A warehouse moves pallets and drums along a line of floor-mounted sections. It needs a powered section that carries them forward and leaves them lined up against one side, ready for the next machine. The product is a chain driven live roller conveyor. It stands indoors in a dry, dusty hall with an uneven floor. Its feet are anchored.

The section butts against neighbours at both ends. Their M10 joint bolts are 1288 mm apart across the line, 829 and 886 mm above the floor, with a third at 911 mm on the drive side. The line's own panel supplies 460 V, three phase, 60 Hz, and contains the overload relay.

Fitters have hand tools only. They must be able to change a damaged roller without taking the frame apart, and to change the motor and gearbox from the aisle.

| Need | Target or limit |
|---|---|
| Volume | 200 a year |
| Load | 1600 kg spread over the bed; 200 kg on any one roller |
| Load sizes | up to 1118 mm wide and 1200 mm long; shortest 350 mm |
| Support | at least three rollers under every load |
| Lining up | a 1200 mm pallet moved 50 mm sideways while fully on the bed |
| Speed | 0.15 m/s, as the neighbours run, to 0.17 m/s |
| Length between joint faces | 2337 mm |
| Top of rollers | 905 mm above the floor |
| Levelling | 15 mm up and down at each foot |
| Overall width | 1900 mm at most |
| Mass | 500 kg at most |
| Openings beside the rollers and chains | 6 mm at most |
| Bearing life | 10,000 h at full load |

---

**What the load asks of the drive**

1600 kg is 15.7 kN. Rolling free at a friction of 0.06, it needs 0.9 kN. Lining up costs more. Wood on steel at 0.35 can push the load sideways with 5.5 kN. That rubs along the side guide with 1.9 kN, and the sideways slip adds about 0.4 kN. The total is 3.3 kN, or 104 N m on rollers of 31.75 mm radius.

**1. Skewed rollers do the lining up.** A converging guide would close a lane that has to pass 1118 mm loads. I skew all the rollers by 4.23 degrees instead. The first and last axles are 2139 mm apart, so a 1200 mm pallet travels 939 mm fully supported and drifts 939 × 0.074 = 69 mm. Half the skew would give 35 mm, which is too little. The guide angle stands on the free rail, and the chain guard bounds the other side. The lane between them is 1127 mm.

**2. Rollers on 101.6 mm centres.** Along the bed this is 101.9 mm, so between the end rollers a 350 mm load always covers three. At 127 mm it would sometimes cover two. The bed takes 22 rollers, and 101.6 mm is exactly eight pitches of No. 40 chain.

**3. Short loops from roller to roller.** One long chain would run 4.2 degrees out of line with every sprocket and touch each on only a few teeth. A separate loop between each pair lies square to its rollers and wraps half of each sprocket. The skew shifts each roller 7.5 mm along its axis from the last, so odd and even rollers have different sprocket spacings.

**4. 21 teeth, despite the offset link.** A loop has 2 × 8 + 21 = 37 pitches, and an odd number needs an offset link. Even counts don't fit:
- With 22 teeth, neighbouring loops of one row pass 0.7 mm apart. With 21 they have 4.7 mm.
- With 20 teeth, the link plates reach in to a radius of 34.7 mm, inside the duplex sprocket's 35 mm barrel.

**5. Duplex loops where the power collects.** I estimate a single strand at 0.3 kW and a duplex at 0.55 kW. The offset links take off part of that, and a fifth off leaves 0.24 and 0.44 kW. With the drive at roller 20, loop 19 would feed nineteen rollers and pass about 0.5 kW at 46 rpm, too much. The drive therefore turns roller 14, where duplex loop 13 feeds thirteen rollers (0.34 kW) and single loop 14 feeds eight (0.20 kW). Both are to be tested at full load. At mid-bed both loops would need two strands, and the outer one would foul the drive chain. Loops 6 to 13 are duplex, and the other thirteen are single.

**6. Gearing set by the line's speed.** A 0.75 kW, 1750 rpm motor drives a 30.24:1 reducer, then 12 and 15 teeth of No. 60 chain. 1750 / 37.8 = 46.3 rpm, or 0.154 m/s. A 40:1 total would give more torque but only 0.145 m/s. The reducer delivers 4.1 × 30.24 × 0.92 = 114 N m. With 2% lost in each chain, the rollers' 104 N m becomes about 117 N m at roller 14 and 96 N m at the drive shaft.

**7. Gearmotor outside the rail, lying along it.** Under the bed it would be narrower but out of reach from the aisle. Pointing outward, the motor would put its whole 250 mm length into the aisle. A hollow-shaft reducer hangs on the drive shaft, held by a torque arm. The shaft has its own two flange bearings, so the gearmotor pulls off without disturbing the chain.

**8. The whole drive slides to tension its chain.** The 26-pitch chain is 495 mm long. 3% of wear lengthens it by 15 mm, which takes 7.4 mm of extra centre distance. Two jack bolts give 13 mm down, and 3 mm up for joining the chain. A skirt hangs 20 mm below the chain guard into the drive case, so the case stays closed as it drops.

**9. Twenty-one light rollers and one heavy one.** On an ordinary roller the pulls of its two loops nearly cancel. These are 63.5 × 3 mm tube, with hexagon-bore bearings pressed into the raw bore. 200 kg in the middle bends the tube to 600 N m / 8240 mm³ = 73 MPa. A narrow load lined up against the guide puts nearly all its weight on one bearing, so each is rated 2 kN. Bearings rated 1.2 kN would hold 200 kg only within about 120 mm of the roller's middle. At the reducer's full torque, roller 14 carries 3.1 kN from the drive chain. Loops 13 and 14 pull it opposite ways with about 2.0 and 1.2 kN, which leaves 0.8 kN roughly at right angles to the drive chain. The load and the roller add 0.4 kN downward, so one bearing takes about 3.6 kN. Roller 14 therefore has 7.9 mm wall, two 6205 bearings and a fixed 38 mm axle. That tube on every roller would add 165 kg and break the mass limit.

**10. Sprung hexagon axles.** Each slides 15 mm, pressed in from the free rail, so its roller lifts out of an intact frame. Roller 14's axle is held by one M12 screw instead.

**11. Rails of 5.7 mm sheet.** Lined up, even an 1118 mm wide load puts 55% of its weight on the free rail. With the bed's own weight, that rail carries 10.3 kN over 2.1 m, or 2.7 kN m. At mid-span, through a bolt hole and an axle hole, it keeps about 18,200 mm³, so it reaches 149 MPa. Narrower loads bear harder on it, so it must be worked out for the narrowest that the buyer runs at 1600 kg. The guide's thrust also twists the rail, so six plates in each hold its section square. With that thrust I estimate up to 188 MPa. S235 yields at 235 MPa, only 1.25 times that and not the usual 1.5, so the rails are S355MC, which yields at 355 MPa. The chain rail also carries the drive, 0.4 kN near mid-bed, but it is deeper and reaches about 95 MPa before the drive's twist.

**12. Legs that slide on crossing slots.** Slots at 45 degrees in the upright and the leg cross at each bolt. This gives 76 mm of extension and 20 mm of retraction without steps. Knee braces at 54 degrees steady the bed lengthwise.

**Making 200 a year**

- Sheet and plate parts: S235, but S355MC for the rails, laser cut, folded where needed and powder coated, or zinc plated if they are washers. This volume doesn't pay for press tools. Frame, supports, legs and drive case are welded before coating.
- Rollers: sawn tube with welded sprockets, oiled. Roller 14's bearing seats are bored after welding.
- Sprung axles: sawn cold drawn hexagon, chamfered and staked.
- Drive axle, drive shaft and drive sprocket: C45, turned. The shaft's keyways and the sprocket's teeth are milled.
- Bought: motor, reducer, torque arm, bearings, chains, roller sprockets, fasteners.

**Order of assembly**

1. Weld the frame in a jig, check its diagonals, coat it.
2. Build the rollers. Fit roller 14 first and tighten its axle screw, then snap in the others.
3. Build the drive shaft, bearings and case on the bench. Hang them on the jack bolts.
4. Join the drive chain through the hand hole, tension it, clamp the drive, close the cover. Join the loops.
5. Slide on the gearmotor, and secure its torque arm and circlip.
6. Oil the chains. Fit end caps, upper guard and guide.
7. On site, fit supports, legs and braces. Level, anchor, wire, and run it empty.

**Check against the brief**

- Volume: met; no sheet part needs a dedicated press tool.
- 1600 kg spread: 96 of 114 N m by calculation; to be tested. By estimate loop 13 passes 0.34 of 0.44 kW and loop 14 0.20 of 0.24 kW, also to be tested. I estimate up to 188 MPa in the frame with the widest load lined up and its guide thrust, 53% of the rails' yield; narrower loads are still to be worked out. That is to be tested too, with the drive's twist on the chain rail.
- 200 kg on one roller: met for weight, also for a narrow load lined up against the guide. The whole 200 kg and half the roller's own weight come to 1.99 kN, and each bearing is rated 2 kN. The supplier must confirm that it also takes the skew's 0.7 kN of thrust.
- Load width: met, 1127 mm lane, 1124 mm if the frame is welded 3 mm narrow.
- Three rollers under 350 mm: met between the end rollers, missed at the joints. If the neighbour's rollers are placed alike, the gap there is 2337 - 2139 = 198 mm, and a 350 mm load briefly rests on two rollers and can dip. Question to the buyer: can loads under 402 mm (198 + 2 × 102) cross on a pallet?
- Lining up 50 mm: 69 mm by geometry; to be tested with real pallets.
- Speed: met, 0.154 m/s.
- Length and joint bolts: met, 2337 mm between joint faces, with slots 1288 mm apart and 829, 886 and 911 mm up. The end caps lie 1 mm within them and stay on where a neighbour butts.
- Top of rollers: met, 904.7 mm.
- Levelling: met, 20 mm at the shorter end. Each foot has two anchor slots.
- Width: met, 1685 mm over the terminal box.
- Mass: met, about 398 kg.
- Dry, dusty hall: met with an IP55 motor, sealed bearings and guarded chains.
- Openings: missed beside the free rail, where 10 to 13 mm stays open at each roller's end. A removable plastic strip inside the free rail, packed out to suit each frame, must close this gap to 6 mm, as it can catch fingers. Its shape and fixing are still to be worked out. The skew sets one edge of a roller's end 4.6 mm nearer the rail than the other, and run backward the roller shifts 3.5 mm, so a flat strip that clears it would leave 8 mm. Met around the chains, about 4.3 mm at the rollers and 5.5 mm at the end caps. Caps that stood out would have to come off at a joint and leave the guard's end to the neighbour, so these are flat plates within the joint faces.
- Bearing life: roller 14 by estimate, (14 / 3.6)³ million turns, or 21,000 h. The others await suppliers' ratings.
- Roller and gearmotor changes: met, with hand tools. The upper guard and guide, and the strip once it is added, come off first for a roller, and for roller 14 the gearmotor too.

**Weak spots that stay open**

- The torque margin is thin, 16% at 1600 kg and 5% at the program's 17.8 kN. Dry chains, at 3% loss each, would leave 10% at 1600 kg and fall 2% short at 17.8 kN, so an oiling interval must be set.
- Even with the drive at roller 14, the full 1600 kg on one pallet at either end would briefly overload the loops beside it. The buyer must say how heavy one pallet can be; at 1600 kg those loops need stronger chain.
- There is no torque limiter. A jammed roller can stall the motor, which I estimate puts 7.2 kN in a loop. The panel's overload relay is essential but slow, so the offset links must be proven for that pull, or a torque limiter added.
- The reducer doesn't lock itself, so the bed must stand level.
- Run backward, the load rubs on the chain guard, and the sprung rollers shift through their end play, which wears the loops beside roller 14. How often it will do so is to be asked.

The model that follows doesn't have the strip beside the free rail yet. That holds up its release, and so do the buyer's answers on short, narrow and heavy loads and on running backward.

design.py (build123d, millimetres) builds the pieces and their assembly, and ends with product, the parts list, where each made piece names the folder of its shop programs. Its other words: bodies: what moves as one, the first standing still; joins: how the copies of a body hold; joints: a tree, each at 0 in the pose drawn; after: joints that move first; holds_by: the pair that keeps a setting, or hand, or load; stops: copies that meet at the end of a range; loops: pins that close a linkage; couples: gears, screws, belts and cables; springs: their two ends; cables: drawn only; order: each copy with the way it comes from, and how far; show: about six seconds of the product at work; stands: false if it is held, hung or bolted down; mounted: what a wall, door or bench holds; along: threaded on before the wire is fixed; in_place: wound, tied or threaded where it sits; carries: the load of its use; yearly: how many are made in a year; spec: the ratings, loads, sizes and flows of such a product; turn: leaves its place by turning; drives: what moves each axis; tools: tool points with their payload; unit: two parts of one bought reducer or screw; harnesses: wires and cables with their ends, holds and runs, cut to length. Part 1 of 3:

FILE: design.py
"""Chain driven live roller conveyor with skewed rollers, set up on its floor supports."""

import math

from build123d import *


IN = 25.4

# Sheet and plate; every inside bend radius is one thickness, but for the guards'
RAIL_T = 5.7  # 4 gauge
FORM_T = 4
GUARD_T = 3
CAP_T = 2
PLATE_T = 12
CORNER_R = 6
CLEAR = {4: 4.5, 5: 5.5, 6: 6.6, 8: 9, 10: 11, 12: 13.5, 20: 22}
HEAD = {5: (8, 3.5), 6: (10, 4), 8: (13, 5.3), 10: (16, 6.4), 12: (18, 7.5), 20: (30, 12.5)}  # flats, height
NUT = {4: (7, 3.2), 10: (16, 5), 20: (30, 18)}  # flats, height: terminal nut, jam nut and anchor nut
NYLON_D, NYLON_H = 28, 6  # the anchor nut's locking collar
FLANGE_NUT = {6: (10, 6, 14.2, 1.1), 10: (15, 10, 21.8, 1.5)}  # DIN 6923: flats, height, flange, rim
PITCH = {4: 0.7, 5: 0.8, 6: 1, 8: 1.25, 10: 1.5, 12: 1.75, 20: 1.5}
CORE = {5: 4.2, 8: 6.8, 10: 8.5, 12: 10.2}  # drills for tapped holes
WASHER = {6: (6.4, 12, 1.6), 8: (8.4, 15, 1.6), 10: (10.5, 20, 2), 12: (13, 24, 2.5), 20: (21, 37, 3)}  # bore, outside, thickness
SPRING_WASHER = {6: (6.1, 11.8, 1.6), 12: (12.2, 21.1, 2.5)}  # DIN 127 B: bore, outside, thickness
CIRCLIP = {25: (1.2, 3, 4.4), 28: (1.5, 3.2, 4.7), 35: (1.5, 3.9, 5.6)}  # DIN 471: thickness, back, lug
GROOVE = {25: (23.9, 1.3), 28: (26.6, 1.6), 35: (33, 1.6)}  # its groove: diameter, width
CIRCLIP_EYE, CIRCLIP_GAP = 2, 3

# Bed: x across, y along, the chains on the +x side
BED_L = 92 * IN
NEAR = -BED_L / 2
BETWEEN_RAILS = 49 * IN  # leaves a lane of 44 3/8 in between guide and chain guard
WEB_X = BETWEEN_RAILS / 2
FLANGE = 1.5 * IN
EDGE_X = WEB_X + FLANGE
BOLT_X = EDGE_X - 0.625 * IN
BED_Z = 31.75 * IN
FREE_RAIL_H = 4 * IN
CHAIN_RAIL_H = 130
FREE_TOP = BED_Z + FREE_RAIL_H
CHAIN_TOP = BED_Z + CHAIN_RAIL_H
AXLE_Z = BED_Z + (CHAIN_RAIL_H + GUARD_T) / 2
HANG_D, HANG_IN, HANG_Z = 16, 22, 44
COUPLING_SLOT, COUPLING_PLAY = 19, 0.3
COUPLING_SLOT_Z = (0.875 * IN, 3.125 * IN, 4.125 * IN)
CROSS_W, CROSS_H, CROSS_L = 3 * IN, 1.5 * IN, 2 * EDGE_X  # their ends lap the whole lower flange of both rails
CROSS_Y = [NEAR + s * IN for s in (9, 33, 49, 73)]  # the drive case hangs between the last two
END_MEMBER_W, END_MEMBER_Y = 2 * IN, BED_L / 2 - 1.25 * IN  # ties the rails beyond the support
GUIDE_H = 1.75 * IN
GUIDE_BOLT_Y = [s * IN for s in (-43, -27, -9, 9, 27, 43)]
GUIDE_HOLE_Y = [*GUIDE_BOLT_Y, 0]

# Rollers: a roller's own x runs along its axle from the middle of the bed
ROLLERS = 22
CENTRES = 4 * IN
SLANT = 3.625 * IN / BETWEEN_RAILS
SKEW = math.atan(SLANT)
ROLLER_Y = [(i - (ROLLERS - 1) / 2) * CENTRES / math.cos(SKEW) for i in range(ROLLERS)]
TUBE_D, TUBE_WALL, TUBE_L = 2.5 * IN, 3, 1226  # a roller has 3.5 of end play, for a welded frame that holds 3 either way
TUBE_X = 1.5  # the skew's thrust keeps every roller at the chain rail, which lines up the sprockets
CASE_D = 57.6  # the stock bearing for 11 gauge tube, as fitted: the raw bore squeezes its pressed steel case from 57.8
CASE_L, CASE_RIM_D, CASE_RIM_T = 20, 62, 2.5
SEAL_OUT, SEAL_D, DISH_D, CASE_LEAD = 5, 40, 48, 2
RUN = 0.05  # play a side between the fixed and the turning part of a bought unit
RACE_D, RACE_OUT, RACE_L, RACE_AF = 28, 8.2, 30, 17.6
RACE_IN_X = TUBE_L / 2 + RACE_OUT - RACE_L
AXLE_AF, AXLE_L, AXLE_HOLE_AF = 11 / 16 * IN, BETWEEN_RAILS + 1 * IN, 18.3  # 11/16 in hexagon
AXLE_TIP_D, AXLE_TRAVEL = 15.5, 15  # a sprung axle is pressed in from the free rail, where nothing stands before it
STAKE_L, STAKE_W, STAKE_H, STOP_TURN = 4, 5, 1.2, 60
SPRING_D, SPRING_WIRE, SPRING_COILS, SPRING_FREE, SPRING_L = 26, 2, 16, 96, 64  # 24 N at rest, 35 N pressed in
AXLE_WASHER_D, AXLE_WASHER_AF, AXLE_WASHER_T = 30, 17.8, 2
SPRING_SEAT_X = SPRING_L - RACE_IN_X

# The driven roller: a thick tube on two 6205 bearings, its round axle bolted to a boss in the chain rail
DRIVE_WALL, DRIVE_AXLE_D, ABUTMENT_D, ABUTMENT_L = 0.3125 * IN, 38, 31, 5
BALL_BORE, BALL_D, BALL_W, INNER_RING_D, RING_GAP, RING_CHAMFER = 25, 52, 15, 33.6, 0.3, 0.3
SEAT_D, SEAT_L, TUBE_CHAMFER = BALL_D - 0.02, 16, 0.5  # N7, for the ring that turns
SEAT_X = TUBE_L / 2 - SEAT_L
AXLE_JOURNAL_D, AXLE_FLOAT = BALL_BORE - 0.01, 0.6  # h6; the bearing at the chain end locates, the other floats either way
BOSS_X, BOSS_D, BOSS_L, BOSS_BORE, BOSS_HOLE_D = 620, 40, 18, 12.5, 40.7
AXLE_FACE_X, AXLE_TAP_L, AXLE_DRILL_L = BOSS_X - TUBE_X, 24, 30
STUB_CHAMFER, STUB_PLAY = 1.5, 1  # its free end in the free rail
TOMMY_D, TOMMY_X = 6, -620  # a pin through this hole holds the axle until its screw is snug
ACCESS_D = 28  # the axle's screw is put in and turned through the drive's two plates

# ANSI roller chains and their sprockets
NO_40 = dict(pitch=0.5 * IN, roller=7.92, inner=7.85, plate=1.5, height=11.7, pin=3.96, tooth=7.3, strands=[0])
NO_40_2 = dict(NO_40, tooth=7, strands=[0, 14.38])
NO_60 = dict(pitch=0.75 * IN, roller=11.91, inner=12.57, plate=2.4, height=17.5, pin=5.94, tooth=11.7, strands=[0])
ROLLER_TEETH, DRIVEN_TEETH, DRIVE_TEETH = 21, 15, 12  # the loops of one row pass back to back, with room to ride up as they wear
SPROCKET_BORE, SPROCKET_CHAMFER, BARREL_D = TUBE_D + 0.3, 1, 70  # slips over the tube as it is sold
INNER_ROW_X = 532  # a loop's first strand on an even roller; this far from the guard, the roller can be drawn out of the chain rail
SINGLE_ROW_X, DUPLEX_ROW_X, CHAIN_X = 576, 581, 602  # the outer row of loops, and the drive chain outside it
ROW_SHIFT = CENTRES * SLANT  # on an odd roller the skew brings each row this much nearer the other
DRIVEN = 13  # index of the roller that the drive chain turns
DUPLEX = range(6, DRIVEN + 1)  # loop n joins rollers n and n + 1; these have two strands, and a single one feeds eight rollers at most
DRIVEN_WRAP, DRIVE_WRAP, DRIVE_RUN = 4, 3, 6  # links of the drive chain: on half of each sprocket's wrap, and in a straight run

# Chain guard
GUARD_W, GUARD_R = 6.125 * IN, 6
GUARD_X = EDGE_X - GUARD_W
GUARD_H = AXLE_Z - BED_Z
GUARD_TUCK = 3.6  # the lower guard ends under the chain rail's bend
GUARD_SEAM = 0.5
SCALLOP_D = 72
GUARD_BOLT_Y = [NEAR + s * IN for s in (1.5, 12, 24, 40, 53, 69, 90.5)]  # clear of the drive bracket
WINDOW_W, WINDOW_L = 36, 120  # for the drive chain
CAP_X, CAP_W, CAP_H, CAP_IN = 565, 112, CHAIN_RAIL_H - GUARD_T - 1, 1  # within the guard and the joint face, so that it stays on at a joint
CAP_TONGUE_W, CAP_TONGUE_L = 94, 24
CAP_SCREW_IN, CAP_SCREW_PITCH = 0.5 * IN, 1.5 * IN
CLINCH_HOLE, CLINCH_D, CLINCH_H, CLINCH_SHANK = 8.7, 11, 4, 0.9

# Floor supports: a leg's own x runs inward from the back of its upright
SUPPORT_X = EDGE_X
SUPPORT_Y = BED_L / 2 - 4.5 * IN  # the feet stay within the bed's ends, and the couplings' bolts have room
STIFFENER_Y = [-SUPPORT_Y, *[y - (CROSS_W - FORM_T) / 2 for y in CROSS_Y], SUPPORT_Y]  # in both rails, over each support and a toe of each cross member
UPRIGHT_W, UPRIGHT_Z, UPRIGHT_L, MITRE = 92, 26, 29.875 * IN, 2 * IN
SLOT_Z, SLOT_PITCH, SLOTS, SLOT_ANGLE = 69, 54, 5, 45
SLOT_RUN, SLOT_SET = 34, 20  # along a slot from its middle: to a bolt at its end, and to the bolt as set
SLOT_WAY = Vector(0, 1, 0).rotate(Axis.X, SLOT_ANGLE)
LEG_W, LEG_FLANGE, LEG_TOP = 4 * IN, 1.75 * IN, 18.75 * IN
LEG_BOLT_AT = [Vector(0, 0, SLOT_Z + k * SLOT_PITCH) + SLOT_WAY * SLOT_SET for k in (2, 3)]
LEG_UP, LEG_DOWN = (2 * SLOT_WAY.Z * (SLOT_RUN + way * SLOT_SET) for way in (-1, 1))
LEG_HOLE_D, LEG_HOLE_X, LEG_HOLE_Z = 13.5, 19, 16.75 * IN
FOOT_L, FOOT_W, FOOT_CROWN = 8.5 * IN, 1.75 * IN, 7
ANCHOR_PITCH, ANCHOR_L, ANCHOR_W = 6.375 * IN, 22, 12
TIE_W, TIE_L = 75, 2 * (SUPPORT_X - FORM_T)
TIE_Z = (13 * IN, 22.5 * IN)
PIVOT_W, PIVOT_FLANGE, PIVOT_H, PIVOT_STRAIGHT, PIVOT_TOE = 4 * IN, 1.75 * IN, 4.375 * IN, 3.25 * IN, 2.25 * IN
PIVOT_SLOT_X, PIVOT_SLOT_PITCH, PIVOT_SLOT = SUPPORT_X + RAIL_T - BOLT_X, 2.625 * IN, 19
PIVOT_DROP, PIVOT_ARM, PIVOT_SWING = 1.5 * IN, 2 * IN, 15  # the arc slot
BRACE_L, BRACE_LEG, BRACE_ANGLE = 36 * IN, 1.5 * IN, 54  # its angle as fitted
BRACE_HOLES, BRACE_PITCH, BRACE_HOLE_D, BRACE_GAUGE = 8, 1.5 * IN, 13, 1 * IN
BRACE_SPAN = BRACE_L - BRACE_PITCH
BRACE_TOP_Z = SLOT_Z + BRACE_SPAN * math.sin(math.radians(BRACE_ANGLE))
BRACE_TOP_Y = SUPPORT_Y - BRACE_SPAN * math.cos(math.radians(BRACE_ANGLE))
BRACE_X = SUPPORT_X + FORM_T + WASHER[10][2]  # a washer lies between leg and brace
CLIP_W, CLIP_H, CLIP_BOLT_X, CLIP_PITCH = 3.5 * IN, 2 * IN, BRACE_X - BOLT_X, 2.25 * IN  # brace bracket
UNDER_BOLT_Y = [end * y + side * pitch / 2 for end in (-1, 1) for y, pitch in ((SUPPORT_Y, PIVOT_SLOT_PITCH), (BRACE_TOP_Y, CLIP_PITCH)) for side in (-1, 1)]

# Drive: skewed with the rollers, measured from the middle of the driven roller's axle
REDUCER_X = 824
INPUT_Z = 75  # helical-hypoid reducer with the feet, side faces and hollow shaft of a worm box 075
BOX_W, BOX_HALF, BOX_TOP, BOX_R, BOX_RIM, BOX_POCKET = 112, 86, 119, 3, 10, 22
BOX_FEET, BOX_FOOT_D = (90, 120), 11.5
BACK_W, BACK_SUNK = BOX_W - 2 * BOX_POCKET, 2
PLUG_AT, PLUG_D, PLUG_SUNK, PLUG_AF = (18, -60), 15, 4, 6
RIB_PITCH, RIB_GAPS, RIB_GAP, RIB_H = 12, 5, 8, 4
BREATHER_BOSS_D, BREATHER_AF, BREATHER_HEX_H, BREATHER_D, BREATHER_H = 26, 17, 6, 10, 13
BOX_FACE, BOX_BOSS_D, BOX_SPIGOT_D, BOX_CIRCLE, BOX_TAPS, BOX_TAP_L = 57, 136, 95, 115, 8, 14
HOLLOW_D, HOLLOW_L, HOLLOW_OUT_D = 28, 120, 45
WHEEL_D, WHEEL_W, PINION_Z, PINION_D, PINION_TO = 126, 16, 30, 22, -34  # the hypoid pair as a disc and a cylinder
GEAR_Y, GEAR_W, INPUT_GEAR_D = -110, 18, 23  # the helical pair as pitch cylinders
GEAR_D = 2 * (INPUT_Z - PINION_Z - RUN) - INPUT_GEAR_D
ARM_L, ARM_T, ARM_TURN, ARM_PLAY = 200, 6, 45, 0.4  # the gearmotor hangs on the drive shaft, and only its torque arm holds it from turning
EYE_D, EYE_W, BUSH_D, SLEEVE_D, SLEEVE_BORE, SLEEVE_L = 60, 21, 45, 28, 20.2, 25  # the arm's rubber bush
IN_FACE, NECK_D, STAGE_W, STAGE_FACE = 165, 72, 82, 120  # the first stage lies in front of the box
QUILL_FROM, QUILL_D, QUILL_L, QUILL_BEARING_D = 5 - IN_FACE, 35, 46, 62
THRUST_Y, THRUST_D, THRUST_W = -84, 47, 14
B14_D, B14_T, B14_CIRCLE, B14_SPIGOT_D, B14_SPIGOT_H, B14_TAP_L = 120, 10, 100, 80, 3, 13  # IEC 80 B14
MOTOR_SHAFT_D, MOTOR_SHAFT_L, MOTOR_KEY_Y, MOTOR_KEY_L = 19, 40, 22, 32
MOTOR_L, MOTOR_D, STATOR_D, FIN_FROM, FIN_TO = 250, 160, 132, 32, 160
SHIELD_D, SHIELD_END = 140, 182
FRONT_SHIELD = [(B14_D, 14), (SHIELD_D, 18)]  # diameter, and depth behind the flange's seat
FIN_T, FIN_PITCH, FINS = 3, 12, 7
RATING_PAD_L, RATING_PAD_T = 104, 6
ROTOR_D, ROTOR_FROM, ROTOR_TO, ROTOR_SHAFT_D, AIR_GAP = 76, 45, 145, 20, 0.3
FAN_D, FAN_FROM, FAN_L, FAN_T, FAN_HUB_D, FAN_BLADES = 126, 192, 30, 2, 32, 7
COWL_L, COWL_TAPER, COWL_FACE_D, COWL_T, COWL_KNEE_R, COWL_EDGE_R = 81, 34, 116, 1, 30, 8
COWL_SCREW_Y, COWL_SCREW_TURN, COWL_LUG, COWL_LUG_IN, COWL_TAP_L = -176, 55, (10, 12, 14), COWL_T + 0.2, 10
GRID_CELLS, GRID_PITCH, GRID_HOLE, GRID_TURN, GRID_EYE_D = 8, 10.4, 6.6, 10, 10
TBOX_Y, TBOX_W, TBOX_FROM, TBOX_TO, TBOX_WALL = -76, 98, 76, 126, 3
TBOX_NECK, TBOX_NECK_H, TBOX_SOLE_W, TBOX_SOLE_T, TBOX_RIM_T = (88, 84), 30, 104, 5, 5
LID_W, LID_H, LID_EDGE_R, LID_SCREWS, LID_PILLAR, LID_TAP_L = 108, 8, 2, 88, 12, 14
GLAND_X, GLAND_OFF, GLAND_PAD_D, KNOCK_OUT_D, KNOCK_OUT_H = 108, 24, 36, 16, 2
GLAND_D, GLAND_H, GLAND_DOME_R, GLAND_BORE, GLAND_THREAD = 23, 32, 5, 15, 8
GLAND_HEXES = [(25, 0, 5), (24, 12, 13)]  # flats, foot, height: the body and its cap nut
CABLE_D, CABLE_TAIL, CABLE_GRIP, CABLE_STRIP = 8, 15, 24, 10  # from the gland's seat: gripped above, stripped below
STUD_X, STUD_PITCH, STUD_Z, STUD_L = 92, 20, -12, 9  # terminal board
BOARD_W, BOARD_H, LINK_W, LINK_T = 60, 36, 9, 1
EARTH_Y, EARTH_Z, EARTH_BOSS_D = TBOX_Y - 36, 16, 12
BOND_X, BOND_Y, BOND_BOSS_H, BOND_TAP_L = -MOTOR_D / 2 - 2, -25, 14, 10  # the motor's outer earth screw
LUG_T, SERRATED_BORE, SERRATED_D, SERRATED_T = 1, 5.3, 10, 0.6
RAIL_EARTH_Y, RAIL_EARTH_Z = ROLLER_Y[DRIVEN] - 142, 30
COVER_D, COVER_H, COVER_T, COVER_R = 99, 24, 2, 4

# Drive base and case
BRACKET_IN = 686
PLATE_IN = BRACKET_IN + PLATE_T
PLATE_OUT = PLATE_IN + PLATE_T
BASE_W, PLATE_TOP, PLATE_HOLE_D = 7 * IN, 46, 48
BRACKET_TOP, BRACKET_LOW = 56, -60
CLAMP_AT = [(y, z) for y in (-68, 68) for z in (-38, 12)]
TAKE_UP, LET_OUT = 13, 3  # the jack bolts lower the drive to take up wear, and raise it to join a new chain
GUSSET_Y, GUSSET_H = 80, 96
JACK_LUG_W, JACK_LUG_L, JACK_LUG_TOP = 30, 90, PLATE_TOP - 6
JACK_Y, JACK_X, JACK_BAR_W, JACK_L = 30, PLATE_OUT + JACK_LUG_W / 2, 60, 60
SPACER_D, SPACER_WALL, SPACER_L = 32, 5, REDUCER_X - BOX_FACE - (EYE_W + SLEEVE_L) / 2 - PLATE_OUT
BOXED_TOP, BOXED_LOW, BOXED_IN = -70, -210, 519  # the drive case
BOXED_W, BOXED_L = 6.25 * IN, PLATE_IN - BOXED_IN  # narrower than its bearing plate
HAND_HOLE, CASE_COVER, CASE_COVER_SCREWS = (110, 116), (160, 138), (136, 96)  # in its floor, under the drive sprocket
PLATE_LOW = BOXED_LOW - 6
ROOF_W = 55
SKIRT_H, SKIRT_GAP = 20, 2
SKIRT_FROM, SKIRT_TO = BOXED_IN + SKIRT_GAP, PLATE_IN - ROOF_W - SKIRT_GAP
BEARING_PLATE_W = 13 * IN
BEARING_FACE = BOXED_IN - RAIL_T
CASE_BOLT_AT = [(side * y, z) for side in (-1, 1) for y, z in ((122, -80), (152, -134), (152, -188))]
SBLF206 = dict(bore=30, pitch=90.5, ear=12, flange=76, blend=12, boss=70, height=22.5, seal=58, ring=40, reach=32.5)  # flange bearing on the bearing plate
SBLF207 = dict(bore=35, pitch=100, ear=13, flange=88, blend=8, boss=79, height=24, seal=67, ring=47, reach=34.5)  # and on the reducer plate
EAR_W, EAR_HOLE, HOUSING_R = 22.5, 12, 3
NIPPLE_TURN, NIPPLE_Z, NIPPLE_BOSS_H, NIPPLE_BOSS_D = -40, 13, 6, 12
NIPPLE_AF, NIPPLE_HEX_H, NIPPLE_NECK_D, NIPPLE_HEAD_D, NIPPLE_HEAD_Z = 7, 3, 4.5, 6.5, 7
INSERT_FROM, SEAL_SUNK, BALL_ROW_Z, BALL_ROW_W = 2.5, 2, 10.5, 8
INSERT_SCREW_IN, INSERT_TURNS = 5.5, (30, 150)  # two set screws in each inner ring hold in both directions of running
BEARING_HOLE_D = 38
SPROCKET_SEAT_D, JOURNAL_D, SHAFT_FIT = SBLF206["bore"], SBLF207["bore"], 0.02  # the sprocket's seat runs on through the inner bearing
SHAFT_FROM, SHAFT_D = 479, 42
JOURNAL_FROM, JOURNAL_PLAY = PLATE_OUT + INSERT_FROM, 0.1  # the outer bearing locates the shaft, between this shoulder and a circlip
HOLLOW_FROM, HOLLOW_TO = REDUCER_X - HOLLOW_L / 2, REDUCER_X + HOLLOW_L / 2
END_WASHER_D, END_WASHER_BORE, END_PLAY = 40, HOLLOW_D + 0.4, 0.4
GROOVE_TO = {HOLLOW_D: HOLLOW_TO + END_PLAY + GUARD_T + CIRCLIP[HOLLOW_D][0],  # the outer wall of each circlip's groove
             JOURNAL_D: PLATE_OUT + SBLF207["reach"] + JOURNAL_PLAY + CIRCLIP[JOURNAL_D][0]}
GROOVE_LAND = 5
SHAFT_TO = GROOVE_TO[HOLLOW_D] + GROOVE_LAND
LEAD_IN, ROOT_R = 1, 0.8  # every bore's chamfer clears the radius at its shoulder
CENTRE_D = 6  # 60 degree centres
HUB_D, HUB_L, HUB_SCREW, HUB_TURNS = 52, 45, 29, (0, 90)  # one set screw on the key, one on the shaft, both with thread locker
SHOULDER_X = CHAIN_X - NO_60["tooth"] / 2 + HUB_L  # the hub points outward, so that the shoulder lies away from the chain's pull
HUB_SCREW_L, INSERT_SCREW_L = 10, 6
KEYS = {19: (6, 6, 3.5, 2.8), 28: (8, 7, 4, 3.3), 30: (8, 7, 4, 3.3)}  # DIN 6885: width, height, depth in shaft, in hub
SPROCKET_KEY_L, REDUCER_KEY_L = 40, 80
KEYWAYS = [(-HUB_L / 2, SPROCKET_SEAT_D, SPROCKET_KEY_L), (REDUCER_X - SHOULDER_X, HOLLOW_D, REDUCER_KEY_L)]  # from the shoulder, seat, length


def pitch_radius(chain, teeth):
    return chain["pitch"] / 2 / math.sin(math.pi / teeth)


def polar(radius, degrees):
    return Vector(radius, 0).rotate(Axis.Z, degrees)


def bolt_circle(d, count=4, first=45):
    return [polar(d / 2, first + k * 360 / count) for k in range(count)]


def seated_pins(chain, teeth, first, count):
    """Pin centres on a sprocket, anticlockwise from the angle of the first."""
    return [polar(pitch_radius(chain, teeth), first + k * 360 / teeth) for k in range(count)]


UPPER_PINS = seated_pins(NO_60, DRIVEN_TEETH, 90 - DRIVEN_WRAP * 360 / DRIVEN_TEETH, 2 * DRIVEN_WRAP + 1)
LOWER_PINS = seated_pins(NO_60, DRIVE_TEETH, 270 - DRIVE_WRAP * 360 / DRIVE_TEETH, 2 * DRIVE_WRAP + 1)
SHAFT_Z = UPPER_PINS[0].Y - LOWER_PINS[-1].Y - math.sqrt((DRIVE_RUN * NO_60["pitch"]) ** 2 - (UPPER_PINS[0].X - LOWER_PINS[-1].X) ** 2)
ANCHOR_Y, ANCHOR_Z, _ = polar(ARM_L, ARM_TURN) + Vector(0, SHAFT_Z)

LOW = (Align.CENTER, Align.CENTER, Align.MIN)
HIGH = (Align.CENTER, Align.CENTER, Align.MAX)
FROM_LEFT = (Align.MIN, Align.CENTER)
FROM_FOOT = (Align.CENTER, Align.MIN)


# ---------------------------------------------------------------- sections


def channel_section(depth, flange, t):
    """A formed channel: its back on the y axis, its toes toward +x."""
    with BuildSketch() as section:
        Rectangle(flange, depth, align=FROM_LEFT)
        with Locations((t, 0)):
            Rectangle(flange, depth - 2 * t, align=FROM_LEFT, mode=Mode.SUBTRACT)
        fillet(section.vertices().group_by(Axis.X)[1], t)
        fillet(section.vertices().group_by(Axis.X)[0], 2 * t)
    return section.sketch


def angle_section(across, up, t, radius):
    """A formed angle: its heel at the origin, one leg along +x, the other along y (down if negative)."""
    corner = (Align.MIN, Align.MIN if up > 0 else Align.MAX)
    root = (t, math.copysign(t, up))
    with BuildSketch() as section:
        Rectangle(across, abs(up), align=corner)
        with Locations(root):
            Rectangle(across, abs(up), align=corner, mode=Mode.SUBTRACT)
        fillet(section.vertices().sort_by_distance((*root, 0))[0], radius)
        fillet(section.vertices().sort_by_distance((0, 0, 0))[0], radius + t)
    return section.sketch


def outline(*corners):
    """A face through the corners, whichever way round they are given."""
    turn = sum(a[0] * b[1] - b[0] * a[1] for a, b in zip(corners, corners[1:] + corners[:1]))
    with BuildSketch() as face:
        Polygon(*(corners if turn > 0 else corners[::-1]), align=None)
    return face.sketch


def keyed_bore(d):
    """A bore with its keyway toward +y."""
    width, _, _, depth = KEYS[d]
    with BuildSketch() as bore:
        Circle(d / 2)
        Rectangle(width, d / 2 + depth, align=FROM_FOOT)
    return bore.sketch


def tip_radius(chain, teeth):
    return chain["pitch"] * (0.6 + 1 / math.tan(math.pi / teeth)) / 2


def tip_chamfer(chain):
    """How far a tooth's side chamfer runs across the tooth, and down from its tip."""
    return chain["pitch"] / 8, chain["pitch"] / 2


def tooth_form(chain, teeth, inset=0):
    """A gap to ISO 606 on the x axis, drawn in by inset: the radii of roller seat and flank, and the ends of the upper flank."""
    seat, flank = 0.505 * chain["roller"], 0.12 * chain["roller"] * (teeth + 2)
    half = (140 - 90 / teeth) / 2
    hub = Vector(pitch_radius(chain, teeth), 0) + polar(seat + flank, 180 - half)
    start, end = (hub + polar(flank + inset, turn - half) for turn in (0, math.degrees(0.6 * chain["pitch"] / flank)))
    return seat - inset, flank + inset, start, end


def tooth_gaps(chain, teeth, first, inset=0):
    seat, flank, start, end = tooth_form(chain, teeth, inset)
    with BuildSketch() as gap:
        with BuildLine():
            side = RadiusArc(start, end, -flank)
            mirror(side, Plane.XZ)
            RadiusArc(start, (start.X, -start.Y), -seat)
            Polyline(end, (end.X + seat, end.Y), (end.X + seat, -end.Y), (end.X, -end.Y))
        make_face()
    with BuildSketch() as gaps:
        with PolarLocations(0, teeth, first):
            add(gap.sketch)
    return gaps.sketch


def sprocket_section(chain, teeth, bore):
    """Half the section of a sprocket's plate, its tooth tips chamfered on both sides."""
    half, tip = chain["tooth"] / 2, tip_radius(chain, teeth)
    across, down = tip_chamfer(chain)
    land, shoulder = half - across, tip - down
    return outline((-half, bore / 2), (half, bore / 2), (half, shoulder), (land, tip), (-land, tip), (-half, shoulder))


def hexagon(flats):
    with BuildSketch() as face:
        RegularPolygon(flats / 2, 6, major_radius=False)
    return face.sketch


# ---------------------------------------------------------------- frame


def rail(depth, axle_z, top_holes):
    """A side channel: the web's inner face at x = 0, the underside at z = 0."""
    with BuildPart() as part:
        extrude(Plane.XZ * Pos(0, depth / 2) * channel_section(depth, FLANGE, RAIL_T), BED_L / 2, both=True)
        with BuildSketch(Plane.YZ):
            with Locations([(y + (WEB_X + RAIL_T / 2) * SLANT, axle_z + (AXLE_HOLE_AF - AXLE_AF) / 2) for y in ROLLER_Y]):
                add(hexagon(AXLE_HOLE_AF))
        extrude(amount=RAIL_T, mode=Mode.SUBTRACT)
        for z, stations in ((0, UNDER_BOLT_Y), (depth - RAIL_T, top_holes)):
            with Locations([(BOLT_X - WEB_X, y, z) for y in stations]):
                Cylinder(CLEAR[10] / 2, RAIL_T, align=LOW, mode=Mode.SUBTRACT)
    return part.part


def make_free_rail():
    with BuildPart() as part:
        add(rail(FREE_RAIL_H, AXLE_Z - BED_Z, GUIDE_HOLE_Y))
        with BuildSketch(Plane.YZ):  # the frame hangs by these holes to be coated
            with Locations([(end * (BED_L / 2 - HANG_IN), HANG_Z) for end in (-1, 1)]):
                Circle(HANG_D / 2)
        with BuildSketch(Plane.YZ), Locations(((WEB_X + RAIL_T / 2) * SLANT - ROLLER_Y[DRIVEN], AXLE_Z - BED_Z + STUB_PLAY / 2)):  # for the drive axle
            Circle((BALL_BORE + STUB_PLAY) / 2)
        extrude(amount=RAIL_T, mode=Mode.SUBTRACT)
    return part.part


def make_chain_rail():
    with BuildPart() as part:
        add(rail(CHAIN_RAIL_H, AXLE_Z - BED_Z, GUARD_BOLT_Y))
        with BuildSketch(Plane.YZ), Locations((RAIL_EARTH_Y, RAIL_EARTH_Z)):
            Circle(5 / 2)  # M5, for the bonding lead
        with BuildSketch(Plane.YZ), Locations((ROLLER_Y[DRIVEN] + (WEB_X + RAIL_T / 2) * SLANT, AXLE_Z - BED_Z)):
            Circle(BOSS_HOLE_D / 2)
        extrude(amount=RAIL_T, mode=Mode.SUBTRACT)
    return part.part


def make_axle_boss():
    """A jig bar holds it on the skew while it is welded into the chain rail, so that the drive axle seats square on it."""
    with BuildPart() as part:
        add(ring(BOSS_D, BOSS_BORE, BOSS_L))
        chamfer(part.edges().filter_by(GeomType.CIRCLE).group_by(SortBy.RADIUS)[-1], LEAD_IN / 2)
    return part.part


def stiffener(depth):
    """A plate that fills the section of a side channel."""
    with BuildPart() as part:
        with BuildSketch(Plane.XZ) as blank:
            with Locations((RAIL_T, depth / 2)):
                Rectangle(FLANGE - RAIL_T, depth - 2 * (RAIL_T + COUPLING_PLAY), align=FROM_LEFT)
            fillet(blank.vertices().group_by(Axis.X)[0], RAIL_T + 2 * COUPLING_PLAY)
        extrude(amount=RAIL_T / 2, both=True)
    return part.part


def make_free_stiffener():
    return stiffener(FREE_RAIL_H)


def make_chain_stiffener():
    return stiffener(CHAIN_RAIL_H)


def coupling(depth, slots):
    """A butt coupling closes the end of a side channel."""
    with BuildPart() as part:
        add(stiffener(depth))
        with BuildSketch(Plane.XZ), Locations([((FLANGE + RAIL_T) / 2, z) for z in COUPLING_SLOT_Z[:slots]]):
            SlotOverall(COUPLING_SLOT, CLEAR[10])
        extrude(amount=RAIL_T / 2, both=True, mode=Mode.SUBTRACT)
    return part.part


def make_free_coupling():
    return coupling(FREE_RAIL_H, 2)


def make_chain_coupling():
    return coupling(CHAIN_RAIL_H, 3)


def cross_channel(width, length):
    """A channel along x, toes down, its back at z = 0."""
    with BuildPart() as part:
        extrude(Plane.YZ * Rot(0, 0, -90) * channel_section(width, CROSS_H, FORM_T), length / 2, both=True)
    return part.part


def make_cross_member():
    return cross_channel(CROSS_W, CROSS_L)


def make_end_member():
    return cross_channel(END_MEMBER_W, CROSS_L)


def make_guide_angle():
    with BuildPart() as part:
        extrude(Plane.XZ * angle_section(FLANGE, GUIDE_H, FORM_T, FORM_T), BED_L / 2, both=True)
        with Locations([(BOLT_X - WEB_X, y) for y in GUIDE_HOLE_Y]):
            Hole(CLEAR[10] / 2)
    return part.part


# ---------------------------------------------------------------- chain guard


def guard(way, width):
    """Half of the chain guard, its heel on the y axis; the scalloped wall rises (1) or hangs (-1)."""
    with BuildPart() as part:
        extrude(Plane.XZ * angle_section(width, way * (GUARD_H - GUARD_SEAM), GUARD_T, GUARD_R), BED_L / 2, both=True)
        with BuildSketch(Plane.YZ):
            with Locations([(y + (GUARD_X + GUARD_T / 2) * SLANT, way * GUARD_H) for y in ROLLER_Y]):
                Circle(SCALLOP_D / 2)
        extrude(amount=GUARD_T, mode=Mode.SUBTRACT)
    return part.part


def make_upper_guard():
    with BuildPart() as part:
        add(guard(-1, GUARD_W))
        with Locations([(BOLT_X - GUARD_X, y) for y in GUARD_BOLT_Y]):
            Hole(CLEAR[10] / 2)
        with Locations((CAP_X - GUARD_X, 0)), GridLocations(CAP_SCREW_PITCH, BED_L - 2 * CAP_SCREW_IN, 2, 2):
            Hole(CLEAR[6] / 2)
    return part.part


def make_lower_guard():
    with BuildPart() as part:
        add(guard(1, WEB_X + GUARD_TUCK - GUARD_X))
        with BuildSketch():
            with Locations(polar(CHAIN_X, math.degrees(SKEW)) + Vector(-GUARD_X, ROLLER_Y[DRIVEN])):
                RectangleRounded(WINDOW_W, WINDOW_L, CORNER_R, rotation=math.degrees(SKEW))
        extrude(amount=GUARD_T, mode=Mode.SUBTRACT)
    return part.part


def make_end_cap():
    """A flat plate, its face at y = 0 and its top at z = 0, where a tongue is folded inward under the upper guard."""
    side, corner = CAP_W / 2, 2 * CAP_T + 1
    plate = outline((-side, -corner), (side, -corner), (side, corner - CAP_H), (side - corner, -CAP_H), (corner - side, -CAP_H), (-side, corner - CAP_H))
    with BuildPart() as part:
        extrude(Plane.YZ * angle_section(CAP_TONGUE_L, -CAP_H, CAP_T, CAP_T), CAP_TONGUE_W / 2, both=True)
        extrude(Plane.XZ * plate, -CAP_T)
        with Locations((0, CAP_SCREW_IN - CAP_IN)), GridLocations(CAP_SCREW_PITCH, 0, 2, 1):
            Hole(CLINCH_HOLE / 2)
    return part.part


# ---------------------------------------------------------------- supports


def slanted_slot(way):
    """A bolt that is 10 across stops at each end of its run."""
    with BuildSketch() as slot:
        SlotOverall(2 * SLOT_RUN + 10, CLEAR[10], rotation=way * SLOT_ANGLE)
    return slot.sketch


def make_upright():
    with BuildPart() as part:
        extrude(channel_section(UPRIGHT_W, FLANGE, FORM_T), UPRIGHT_L)
        mitre = outline((2 * FORM_T, UPRIGHT_L), (FLANGE, UPRIGHT_L), (FLANGE, UPRIGHT_L - MITRE))
        extrude(Plane.XZ * mitre, UPRIGHT_W, both=True, mode=Mode.SUBTRACT)
        with BuildSketch(Plane.YZ):
            with Locations([(0, SLOT_Z + k * SLOT_PITCH - UPRIGHT_Z) for k in range(SLOTS)]):
                add(slanted_slot(1))
            with Locations([(0, BED_Z - PIVOT_DROP - arm - UPRIGHT_Z) for arm in (0, PIVOT_ARM)]):
                Circle(CLEAR[10] / 2)
        extrude(amount=FORM_T, mode=Mode.SUBTRACT)
    return part.part


def make_support_tie():
    return cross_channel(TIE_W, TIE_L)


def make_leg():
    """Its two slots slant the other way, and cross two of the upright's at any height."""
    with BuildPart() as part:
        extrude(channel_section(LEG_W, LEG_FLANGE, FORM_T), LEG_TOP - RAIL_T)
        with BuildSketch(Plane.YZ):
            with Locations([(0, bolt.Z + SLOT_WAY.Z * SLOT_SET - RAIL_T) for bolt in LEG_BOLT_AT]):
                add(slanted_slot(-1))
            with Locations((0, SLOT_Z + (LEG_DOWN - LEG_UP) / 2 - RAIL_T)):  # passes the knee brace's bolt
                SlotCenterToCenter(LEG_DOWN + LEG_UP, CLEAR[10], rotation=90)
        extrude(amount=FORM_T, mode=Mode.SUBTRACT)
        with BuildSketch(Plane.XZ):
            with Locations((FORM_T + LEG_HOLE_X, LEG_HOLE_Z - RAIL_T)):
                Circle(LEG_HOLE_D / 2)
        extrude(amount=LEG_W, both=True, mode=Mode.SUBTRACT)
    return part.part


def make_foot_plate():
    side, corner = FOOT_W / 2, FOOT_L / 2 - FOOT_CROWN
    with BuildPart() as part:
        with BuildSketch():
            with BuildLine():
                for end in (-1, 1):
                    Line((end * side, -end * corner), (end * side, end * corner))
                    ThreePointArc((end * side, end * corner), (0, end * FOOT_L / 2), (-end * side, end * corner))
            make_face()
            with GridLocations(0, ANCHOR_PITCH, 1, 2):
                SlotOverall(ANCHOR_L, ANCHOR_W, mode=Mode.SUBTRACT)
        extrude(amount=RAIL_T, dir=(0, 0, 1))
    return part.part


def make_pivot_plate():
    with BuildPart() as part:
        extrude(Plane.XZ * angle_section(PIVOT_FLANGE, -PIVOT_H, RAIL_T, RAIL_T), PIVOT_W / 2, both=True)
        with BuildSketch(Plane.YZ):
            for end in (-1, 1):
                add(outline((end * PIVOT_W / 2, -PIVOT_STRAIGHT), (end * PIVOT_W / 2, -PIVOT_H), (end * PIVOT_TOE / 2, -PIVOT_H)))
            with Locations((0, -PIVOT_DROP)):
                Circle(CLEAR[10] / 2)
            with BuildLine(mode=Mode.PRIVATE):
                swing = CenterArc((0, -PIVOT_DROP), PIVOT_ARM, 270 - PIVOT_SWING, 2 * PIVOT_SWING)
            SlotArc(swing, CLEAR[10])
        extrude(amount=RAIL_T, both=True, mode=Mode.SUBTRACT)
        with BuildSketch():
            with Locations((PIVOT_SLOT_X, 0)), GridLocations(0, PIVOT_SLOT_PITCH, 1, 2):
                SlotOverall(PIVOT_SLOT, CLEAR[10], rotation=90)
        extrude(amount=-RAIL_T, mode=Mode.SUBTRACT)
    return part.part


def make_knee_brace():
    """An angle along y; its holes lie on the y axis."""
    with BuildPart() as part:
        extrude(Plane.XZ * Pos(-BRACE_GAUGE, 0) * angle_section(BRACE_LEG, BRACE_LEG, GUARD_T, GUARD_T), BRACE_L / 2, both=True)
        with Locations([(0, end * (BRACE_SPAN / 2 - k * BRACE_PITCH)) for end in (-1, 1) for k in range(BRACE_HOLES)]):
            Hole(BRACE_HOLE_D / 2)
    return part.part


def make_brace_bracket():
    """Two bolts in the rail keep it from turning under the brace's thrust."""
    with BuildPart() as part:
        extrude(Plane.XZ * angle_section(PIVOT_FLANGE, -CLIP_H, RAIL_T, RAIL_T), CLIP_W / 2, both=True)
        with Locations((CLIP_BOLT_X, 0)), GridLocations(0, CLIP_PITCH, 1, 2):
            Hole(CLEAR[10] / 2)
        with Locations(Plane.YZ), Locations((0, BRACE_TOP_Z - BED_Z)):
            Hole(CLEAR[10] / 2)
    return part.part


# ---------------------------------------------------------------- rollers and chains


def tube(wall):
    with BuildPart() as part:
        with BuildSketch(Plane.YZ):
            Circle(TUBE_D / 2)
            Circle(TUBE_D / 2 - wall, mode=Mode.SUBTRACT)
        extrude(amount=TUBE_L / 2, both=True)
    return part.part


def make_roller_tube():
    return tube(TUBE_WALL)


def make_drive_tube():
    with BuildPart() as part:
        add(tube(DRIVE_WALL))
        with BuildSketch(Plane.YZ.offset(-TUBE_L / 2), Plane.YZ.offset(SEAT_X)):  # housing seats for 6205 bearings
            Circle(SEAT_D / 2)
        extrude(amount=SEAT_L, mode=Mode.SUBTRACT)
        ends = part.faces().filter_by(Axis.X).sort_by(Axis.X)
        chamfer(ends[0].edges() + ends[-1].edges(), TUBE_CHAMFER)
    return part.part


def plate_sprocket(chain, teeth):
    span = chain["strands"][-1]
    with BuildPart() as part:
        with BuildSketch():
            with Locations([(x, 0) for x in chain["strands"]]):
                add(sprocket_section(chain, teeth, SPROCKET_BORE))
            if span:  # a barrel joins the two rows of teeth
                with Locations((span / 2, SPROCKET_BORE / 2)):
                    Rectangle(span, (BARREL_D - SPROCKET_BORE) / 2, align=FROM_FOOT)
        revolve(axis=Axis.X)
        chamfer(part.edges().filter_by(GeomType.CIRCLE).group_by(SortBy.RADIUS)[0], SPROCKET_CHAMFER)
        extrude(Plane.YZ * tooth_gaps(chain, teeth, 90), span + chain["tooth"], both=True, mode=Mode.SUBTRACT)
    return part.part


def make_roller_sprocket():
    return plate_sprocket(NO_40, ROLLER_TEETH)


def make_duplex_sprocket():
    return plate_sprocket(NO_40_2, ROLLER_TEETH)


def make_driven_sprocket():
    return plate_sprocket(NO_60, DRIVEN_TEETH)


def make_bearing_case():
    """The flanged case with its outer race and seal; the rim bears on the tube's end at x = 0."""
    bore, seat, rim = RACE_D / 2 + RUN, CASE_D / 2, CASE_RIM_D / 2
    with BuildPart() as part:
        revolve(outline((-CASE_L, bore), (SEAL_OUT, bore), (SEAL_OUT, SEAL_D / 2), (CASE_RIM_T, DISH_D / 2), (CASE_RIM_T, rim), (0, rim), (0, seat),
                        (CASE_LEAD - CASE_L, seat), (-CASE_L, seat - CASE_LEAD / 2)), Axis.X)
    return part.part


def make_bearing_race():
    with BuildPart() as part:
        with BuildSketch(Plane.YZ.offset(RACE_OUT)):
            Circle(RACE_D / 2)
            add(hexagon(RACE_AF), mode=Mode.SUBTRACT)
        extrude(amount=-RACE_L)
    return part.part


def make_outer_ring():
    """With the balls and seals of its bearing"""
    with BuildPart() as part:
        add(ring(BALL_D, INNER_RING_D + 2 * RING_GAP, BALL_W))
        chamfer(part.edges().filter_by(GeomType.CIRCLE).group_by(SortBy.RADIUS)[-1], RING_CHAMFER)
    return part.part


def make_inner_ring():
    with BuildPart() as part:
        add(ring(INNER_RING_D, BALL_BORE, BALL_W))
        chamfer(part.edges().filter_by(GeomType.CIRCLE).group_by(SortBy.RADIUS)[0], LEAD_IN)
    return part.part


def journal_stops(play):
    """From the middle of the drive axle to a bearing's shoulder, and to the outer wall of its circlip's groove."""
    return SEAT_X - play, SEAT_X + BALL_W + play + GROOVE[BALL_BORE][1]


def drive_axle_end(end, lead_in, play):
    """Half the section of the drive axle, from its middle to one end."""
    (shoulder, wall), (root, width) = journal_stops(play), GROOVE[BALL_BORE]
    body, step, journal = DRIVE_AXLE_D / 2, ABUTMENT_D / 2, AXLE_JOURNAL_D / 2
    neck = shoulder - ABUTMENT_L
    with BuildSketch() as half:
        add(outline((0, 0), (end, 0), (end, journal), (shoulder, journal), (shoulder, step), (neck, step), (neck - body + step, body), (0, body)))
        chamfer(half.vertices().sort_by_distance((end, journal))[0], lead_in)
        fillet(half.vertices().sort_by_distance((shoulder, journal))[0], ROOT_R)
        with Locations((wall, root / 2)):
            Rectangle(width, journal, align=(Align.MAX, Align.MIN), mode=Mode.SUBTRACT)
    return half.sketch


def make_drive_axle():
    """One end is tapped for its screw. The other lies in the free rail, where it can slide to suit the frame's width."""
    with BuildPart() as part:
        with BuildSketch():
            mirror(drive_axle_end(AXLE_L / 2, STUB_CHAMFER, AXLE_FLOAT), Plane.YZ)
            add(drive_axle_end(AXLE_FACE_X, LEAD_IN / 2, 0))
        revolve(axis=Axis.X)
        with Locations((TOMMY_X, 0)):
            Hole(TOMMY_D / 2)
        with Locations(Plane.YZ.offset(AXLE_FACE_X)):
            CounterBoreHole(CORE[12] / 2, 12 / 2, AXLE_TAP_L, AXLE_DRILL_L)  # M12
    return part.part


def axle_bar():
    """The axle before it is staked; its chamfered ends find the holes in the rails."""
    end, tip = AXLE_L / 2, AXLE_TIP_D / 2
    with BuildPart() as part:
        extrude(Plane.YZ * hexagon(AXLE_AF), end, both=True)
        revolve(outline((-end, 0), (end, 0), (end, tip), (end - tip, 2 * tip), (tip - end, 2 * tip), (-end, tip)), Axis.X, mode=Mode.INTERSECT)
    return part.part


def make_axle():
    """Three pairs of stakes, each pushed up from a dent: one carries the spring's washer, two end the travel on the bearings."""
    with BuildPart() as part:
        add(axle_bar())
        for face, inward, turn in ((SPRING_SEAT_X + AXLE_WASHER_T, 1, 0), (RACE_IN_X, -1, 0), (AXLE_TRAVEL - RACE_IN_X, 1, STOP_TURN)):
            with Locations([Rot(turn + side, 0, 0) * Pos(face + inward * STAKE_L / 2, 0, AXLE_AF / 2) for side in (0, 180)]):
                Box(STAKE_L, STAKE_W, STAKE_H, align=LOW)
                with Locations((inward * STAKE_L, 0)):
                    Box(STAKE_L, STAKE_W, STAKE_H, align=HIGH, mode=Mode.SUBTRACT)
    return part.part


def ring(outside, bore, height):
    with BuildPart() as part:
        Cylinder(outside / 2, height, align=LOW)
        Hole(bore / 2)
    return part.part

def make_axle_spring():
    """Its coils are drawn as a plain tube"""
    return ring(SPRING_D, SPRING_D - 2 * SPRING_WIRE, SPRING_L)


def make_axle_washer():
    """Its two notches pass the stakes that lie within the spring."""
    with BuildPart() as part:
        with BuildSketch():
            Circle(AXLE_WASHER_D / 2)
            add(hexagon(AXLE_WASHER_AF), mode=Mode.SUBTRACT)
            Rectangle(STAKE_W + 1, AXLE_AF + 2 * STAKE_H + 1, rotation=STOP_TURN, mode=Mode.SUBTRACT)
        extrude(amount=AXLE_WASHER_T)
    return part.part


def roller_chain(chain, first, second):
    """A closed chain through the pins seated on two sprockets, its first strand in the plane x = 0; one solid."""
    pitch, plate, half = chain["pitch"], chain["plate"], chain["inner"] / 2
    strands, middle = [Plane.YZ.offset(x) for x in chain["strands"]], chain["strands"][-1] / 2
    pins = []
    for seated, onward in ((first, second), (second, first)):
        run = onward[0] - seated[-1]
        count = round(run.length / pitch)
        pins += seated + [seated[-1] + run * (k / count) for k in range(1, count)]
    links = [Location((a + b) / 2, math.degrees(math.atan2((b - a).Y, (b - a).X))) for a, b in zip(pins, pins[1:] + pins[:1])]
    with BuildSketch() as link:
        with GridLocations(pitch, 0, 2, 1):
            Circle(chain["height"] / 2)
        Rectangle(pitch, 0.72 * chain["height"])
    with BuildSketch() as half_link:
        split(link.sketch, Plane.YZ.offset((pitch - chain["height"]) / 4), Keep.BOTTOM)
    cranked = [links.pop()] if len(links) % 2 else []  # an odd number of pitches takes an offset link, narrow at one end and wide at the other
    with BuildPart() as part:
        with BuildSketch(*strands), Locations(pins):
            Circle(chain["roller"] / 2)
        extrude(amount=half, both=True)
        for layer in (0, 1):  # inner links, then outer links
            with BuildSketch(*[strand.offset(x) for strand in strands for x in (half + layer * plate, -half - (layer + 1) * plate)]):
                with Locations(links[layer::2]):
                    add(link.sketch)
                if cranked:
                    with Locations(cranked):
                        add(half_link.sketch, rotation=180 * layer)
            extrude(amount=plate)
        with BuildSketch(Plane.YZ.offset(middle)), Locations(pins):
            Circle(chain["pin"] / 2)
        extrude(amount=middle + half + 3 * plate, both=True)
        with BuildSketch(strands[-1].offset(half + 2 * plate)), Locations(links[-3]):  # the connecting link's clip
            SlotCenterToCenter(pitch, 2 * chain["pin"])
        extrude(amount=plate / 2)
    return part.part


def roller_loop(chain):
    count = ROLLER_TEETH // 2 + 1
    pins = seated_pins(chain, ROLLER_TEETH, 90, ROLLER_TEETH + 1)
    return roller_chain(chain, pins[:count], [pin + Vector(CENTRES, 0) for pin in pins[-count:]])


def make_chain_loop():
    return roller_loop(NO_40)


def make_duplex_loop():
    return roller_loop(NO_40_2)


def make_drive_chain():
    return roller_chain(NO_60, UPPER_PINS, [pin + Vector(0, SHAFT_Z) for pin in LOWER_PINS])


# ---------------------------------------------------------------- drive base, case and shaft


def gusset_length(y):
    """From the rail's web to the skewed bracket, on the gusset's shorter side."""
    return BRACKET_IN - (WEB_X + RAIL_T) / math.cos(SKEW) - (y + RAIL_T / 2) * SLANT


def gusset(y):
    with BuildPart() as part:
        with BuildSketch(Plane.XZ):
            Rectangle(gusset_length(y), GUSSET_H, align=(Align.MAX, Align.CENTER))
        extrude(amount=RAIL_T / 2, both=True)
    return part.part


def make_long_gusset():
    return gusset(-GUSSET_Y)


def make_short_gusset():
    return gusset(GUSSET_Y)


def make_drive_bracket():
    with BuildPart() as part:
        with BuildSketch(Plane.YZ):
            with Locations((0, BRACKET_LOW)):
                RectangleRounded(BASE_W, BRACKET_TOP - BRACKET_LOW, CORNER_R, align=FROM_FOOT)
            with Locations(CLAMP_AT):
                Circle(12 / 2, mode=Mode.SUBTRACT)  # M12
            Circle(ACCESS_D / 2, mode=Mode.SUBTRACT)
        extrude(amount=PLATE_T)
    return part.part


def make_jack_bar():
    """The drive hangs from it by the heads of the two jack bolts."""
    with BuildPart() as part:
        with BuildSketch():
            with Locations((JACK_LUG_W / 2, 0)):
                RectangleRounded(JACK_BAR_W, JACK_LUG_L, CORNER_R, align=(Align.MAX, Align.CENTER))
            with GridLocations(0, 2 * JACK_Y, 1, 2):
                Circle(CLEAR[10] / 2, mode=Mode.SUBTRACT)
        extrude(amount=PLATE_T)
    return part.part


def make_jack_lug():
    """The nut of both jack bolts, on the reducer plate."""
    with BuildPart() as part:
        with BuildSketch() as blank:
            Rectangle(JACK_LUG_W, JACK_LUG_L)
            fillet(blank.vertices().group_by(Axis.X)[-1], CORNER_R)
            with GridLocations(0, 2 * JACK_Y, 1, 2):
                Circle(10 / 2, mode=Mode.SUBTRACT)  # M10
        extrude(amount=PLATE_T)
    return part.part


def make_reducer_plate():
    """It carries the drive shaft's outer bearing; the torque arm is anchored to its ear."""
    ear = PLATE_TOP - ANCHOR_Z
    with BuildPart() as part:
        with BuildSketch(Plane.YZ) as blank:
            with Locations((0, PLATE_TOP)):
                Rectangle(BASE_W, PLATE_TOP - PLATE_LOW, align=(Align.CENTER, Align.MAX))
                Rectangle(ANCHOR_Y + ear, 2 * ear, align=(Align.MIN, Align.MAX))
            fillet(blank.vertices(), 2 * CORNER_R)
            with Locations((0, SHAFT_Z)):
                Circle(PLATE_HOLE_D / 2, mode=Mode.SUBTRACT)
                with GridLocations(SBLF207["pitch"], 0, 2, 1):
                    Circle(EAR_HOLE / 2, mode=Mode.SUBTRACT)
            with Locations((ANCHOR_Y, ANCHOR_Z)):
                Circle(CLEAR[20] / 2, mode=Mode.SUBTRACT)
            with Locations([(y, z + (TAKE_UP - LET_OUT) / 2) for y, z in CLAMP_AT]):
                SlotOverall(TAKE_UP + LET_OUT + 12, CLEAR[12], rotation=90, mode=Mode.SUBTRACT)
            with Locations((0, (TAKE_UP - LET_OUT) / 2)):
                Circle(ACCESS_D / 2, mode=Mode.SUBTRACT)
        extrude(amount=PLATE_T)
    return part.part


def make_arm_spacer():
    return ring(SPACER_D, SPACER_D - 2 * SPACER_WALL, SPACER_L)


def make_drive_case():
    """A U of sheet from the bearing plate (x = 0) to the reducer plate, with two flanges turned outward and a hand hole in its floor."""
    bend, height = 2 * FORM_T, BOXED_TOP - BOXED_LOW
    wall = BOXED_W / 2 - FORM_T
    with BuildPart() as part:
        extrude(Plane.YZ.offset(bend) * Location((0, BOXED_LOW), 90) * channel_section(BOXED_W, height, FORM_T), BOXED_L - bend)
        with Locations((0, 0, BOXED_LOW)):  # the floor runs on to the bearing plate
            Box(bend, BOXED_W - 2 * bend - FORM_T, FORM_T, align=(Align.MIN, Align.CENTER, Align.MIN))
        for end in (-1, 1):
            flange = angle_section(bend + 1, end * (BEARING_PLATE_W / 2 - wall), FORM_T, FORM_T)
            extrude(Pos(0, end * wall, BOXED_TOP) * flange, height - bend - FORM_T, dir=(0, 0, -1))
        with BuildSketch(Plane.YZ), Locations(CASE_BOLT_AT):
            Circle(CLEAR[6] / 2)
        extrude(amount=FORM_T, mode=Mode.SUBTRACT)
        with BuildSketch(Plane.XY.offset(BOXED_LOW)), Locations((BOXED_L / 2, 0)):
            RectangleRounded(*HAND_HOLE, 2 * CORNER_R)
            with GridLocations(*CASE_COVER_SCREWS, 2, 2):
                Circle(CLINCH_HOLE / 2)
        extrude(amount=FORM_T, mode=Mode.SUBTRACT)
    return part.part


def make_case_cover():
    """It comes off to fit, oil and feel the drive chain, and to reach the hub screws."""
    with BuildPart() as part:
        with BuildSketch():
            RectangleRounded(*CASE_COVER, CORNER_R)
            with GridLocations(*CASE_COVER_SCREWS, 2, 2):
                Circle(CLEAR[6] / 2, mode=Mode.SUBTRACT)
        extrude(amount=CAP_T)
    return part.part


def make_case_roof():
    with BuildPart() as part:
        with BuildSketch():
            Rectangle(ROOF_W, BOXED_W - 2 * FORM_T, align=(Align.MAX, Align.CENTER))
        extrude(amount=-FORM_T)
    return part.part


def make_case_skirt():
    """Half of the collar that hangs from the lower guard into the drive case, and keeps it closed as the drive is jacked down."""
    with BuildPart() as part:
        extrude(channel_section(BOXED_W - 2 * (FORM_T + SKIRT_GAP), (SKIRT_TO - SKIRT_FROM) / 2, GUARD_T), -SKIRT_H)
    return part.part
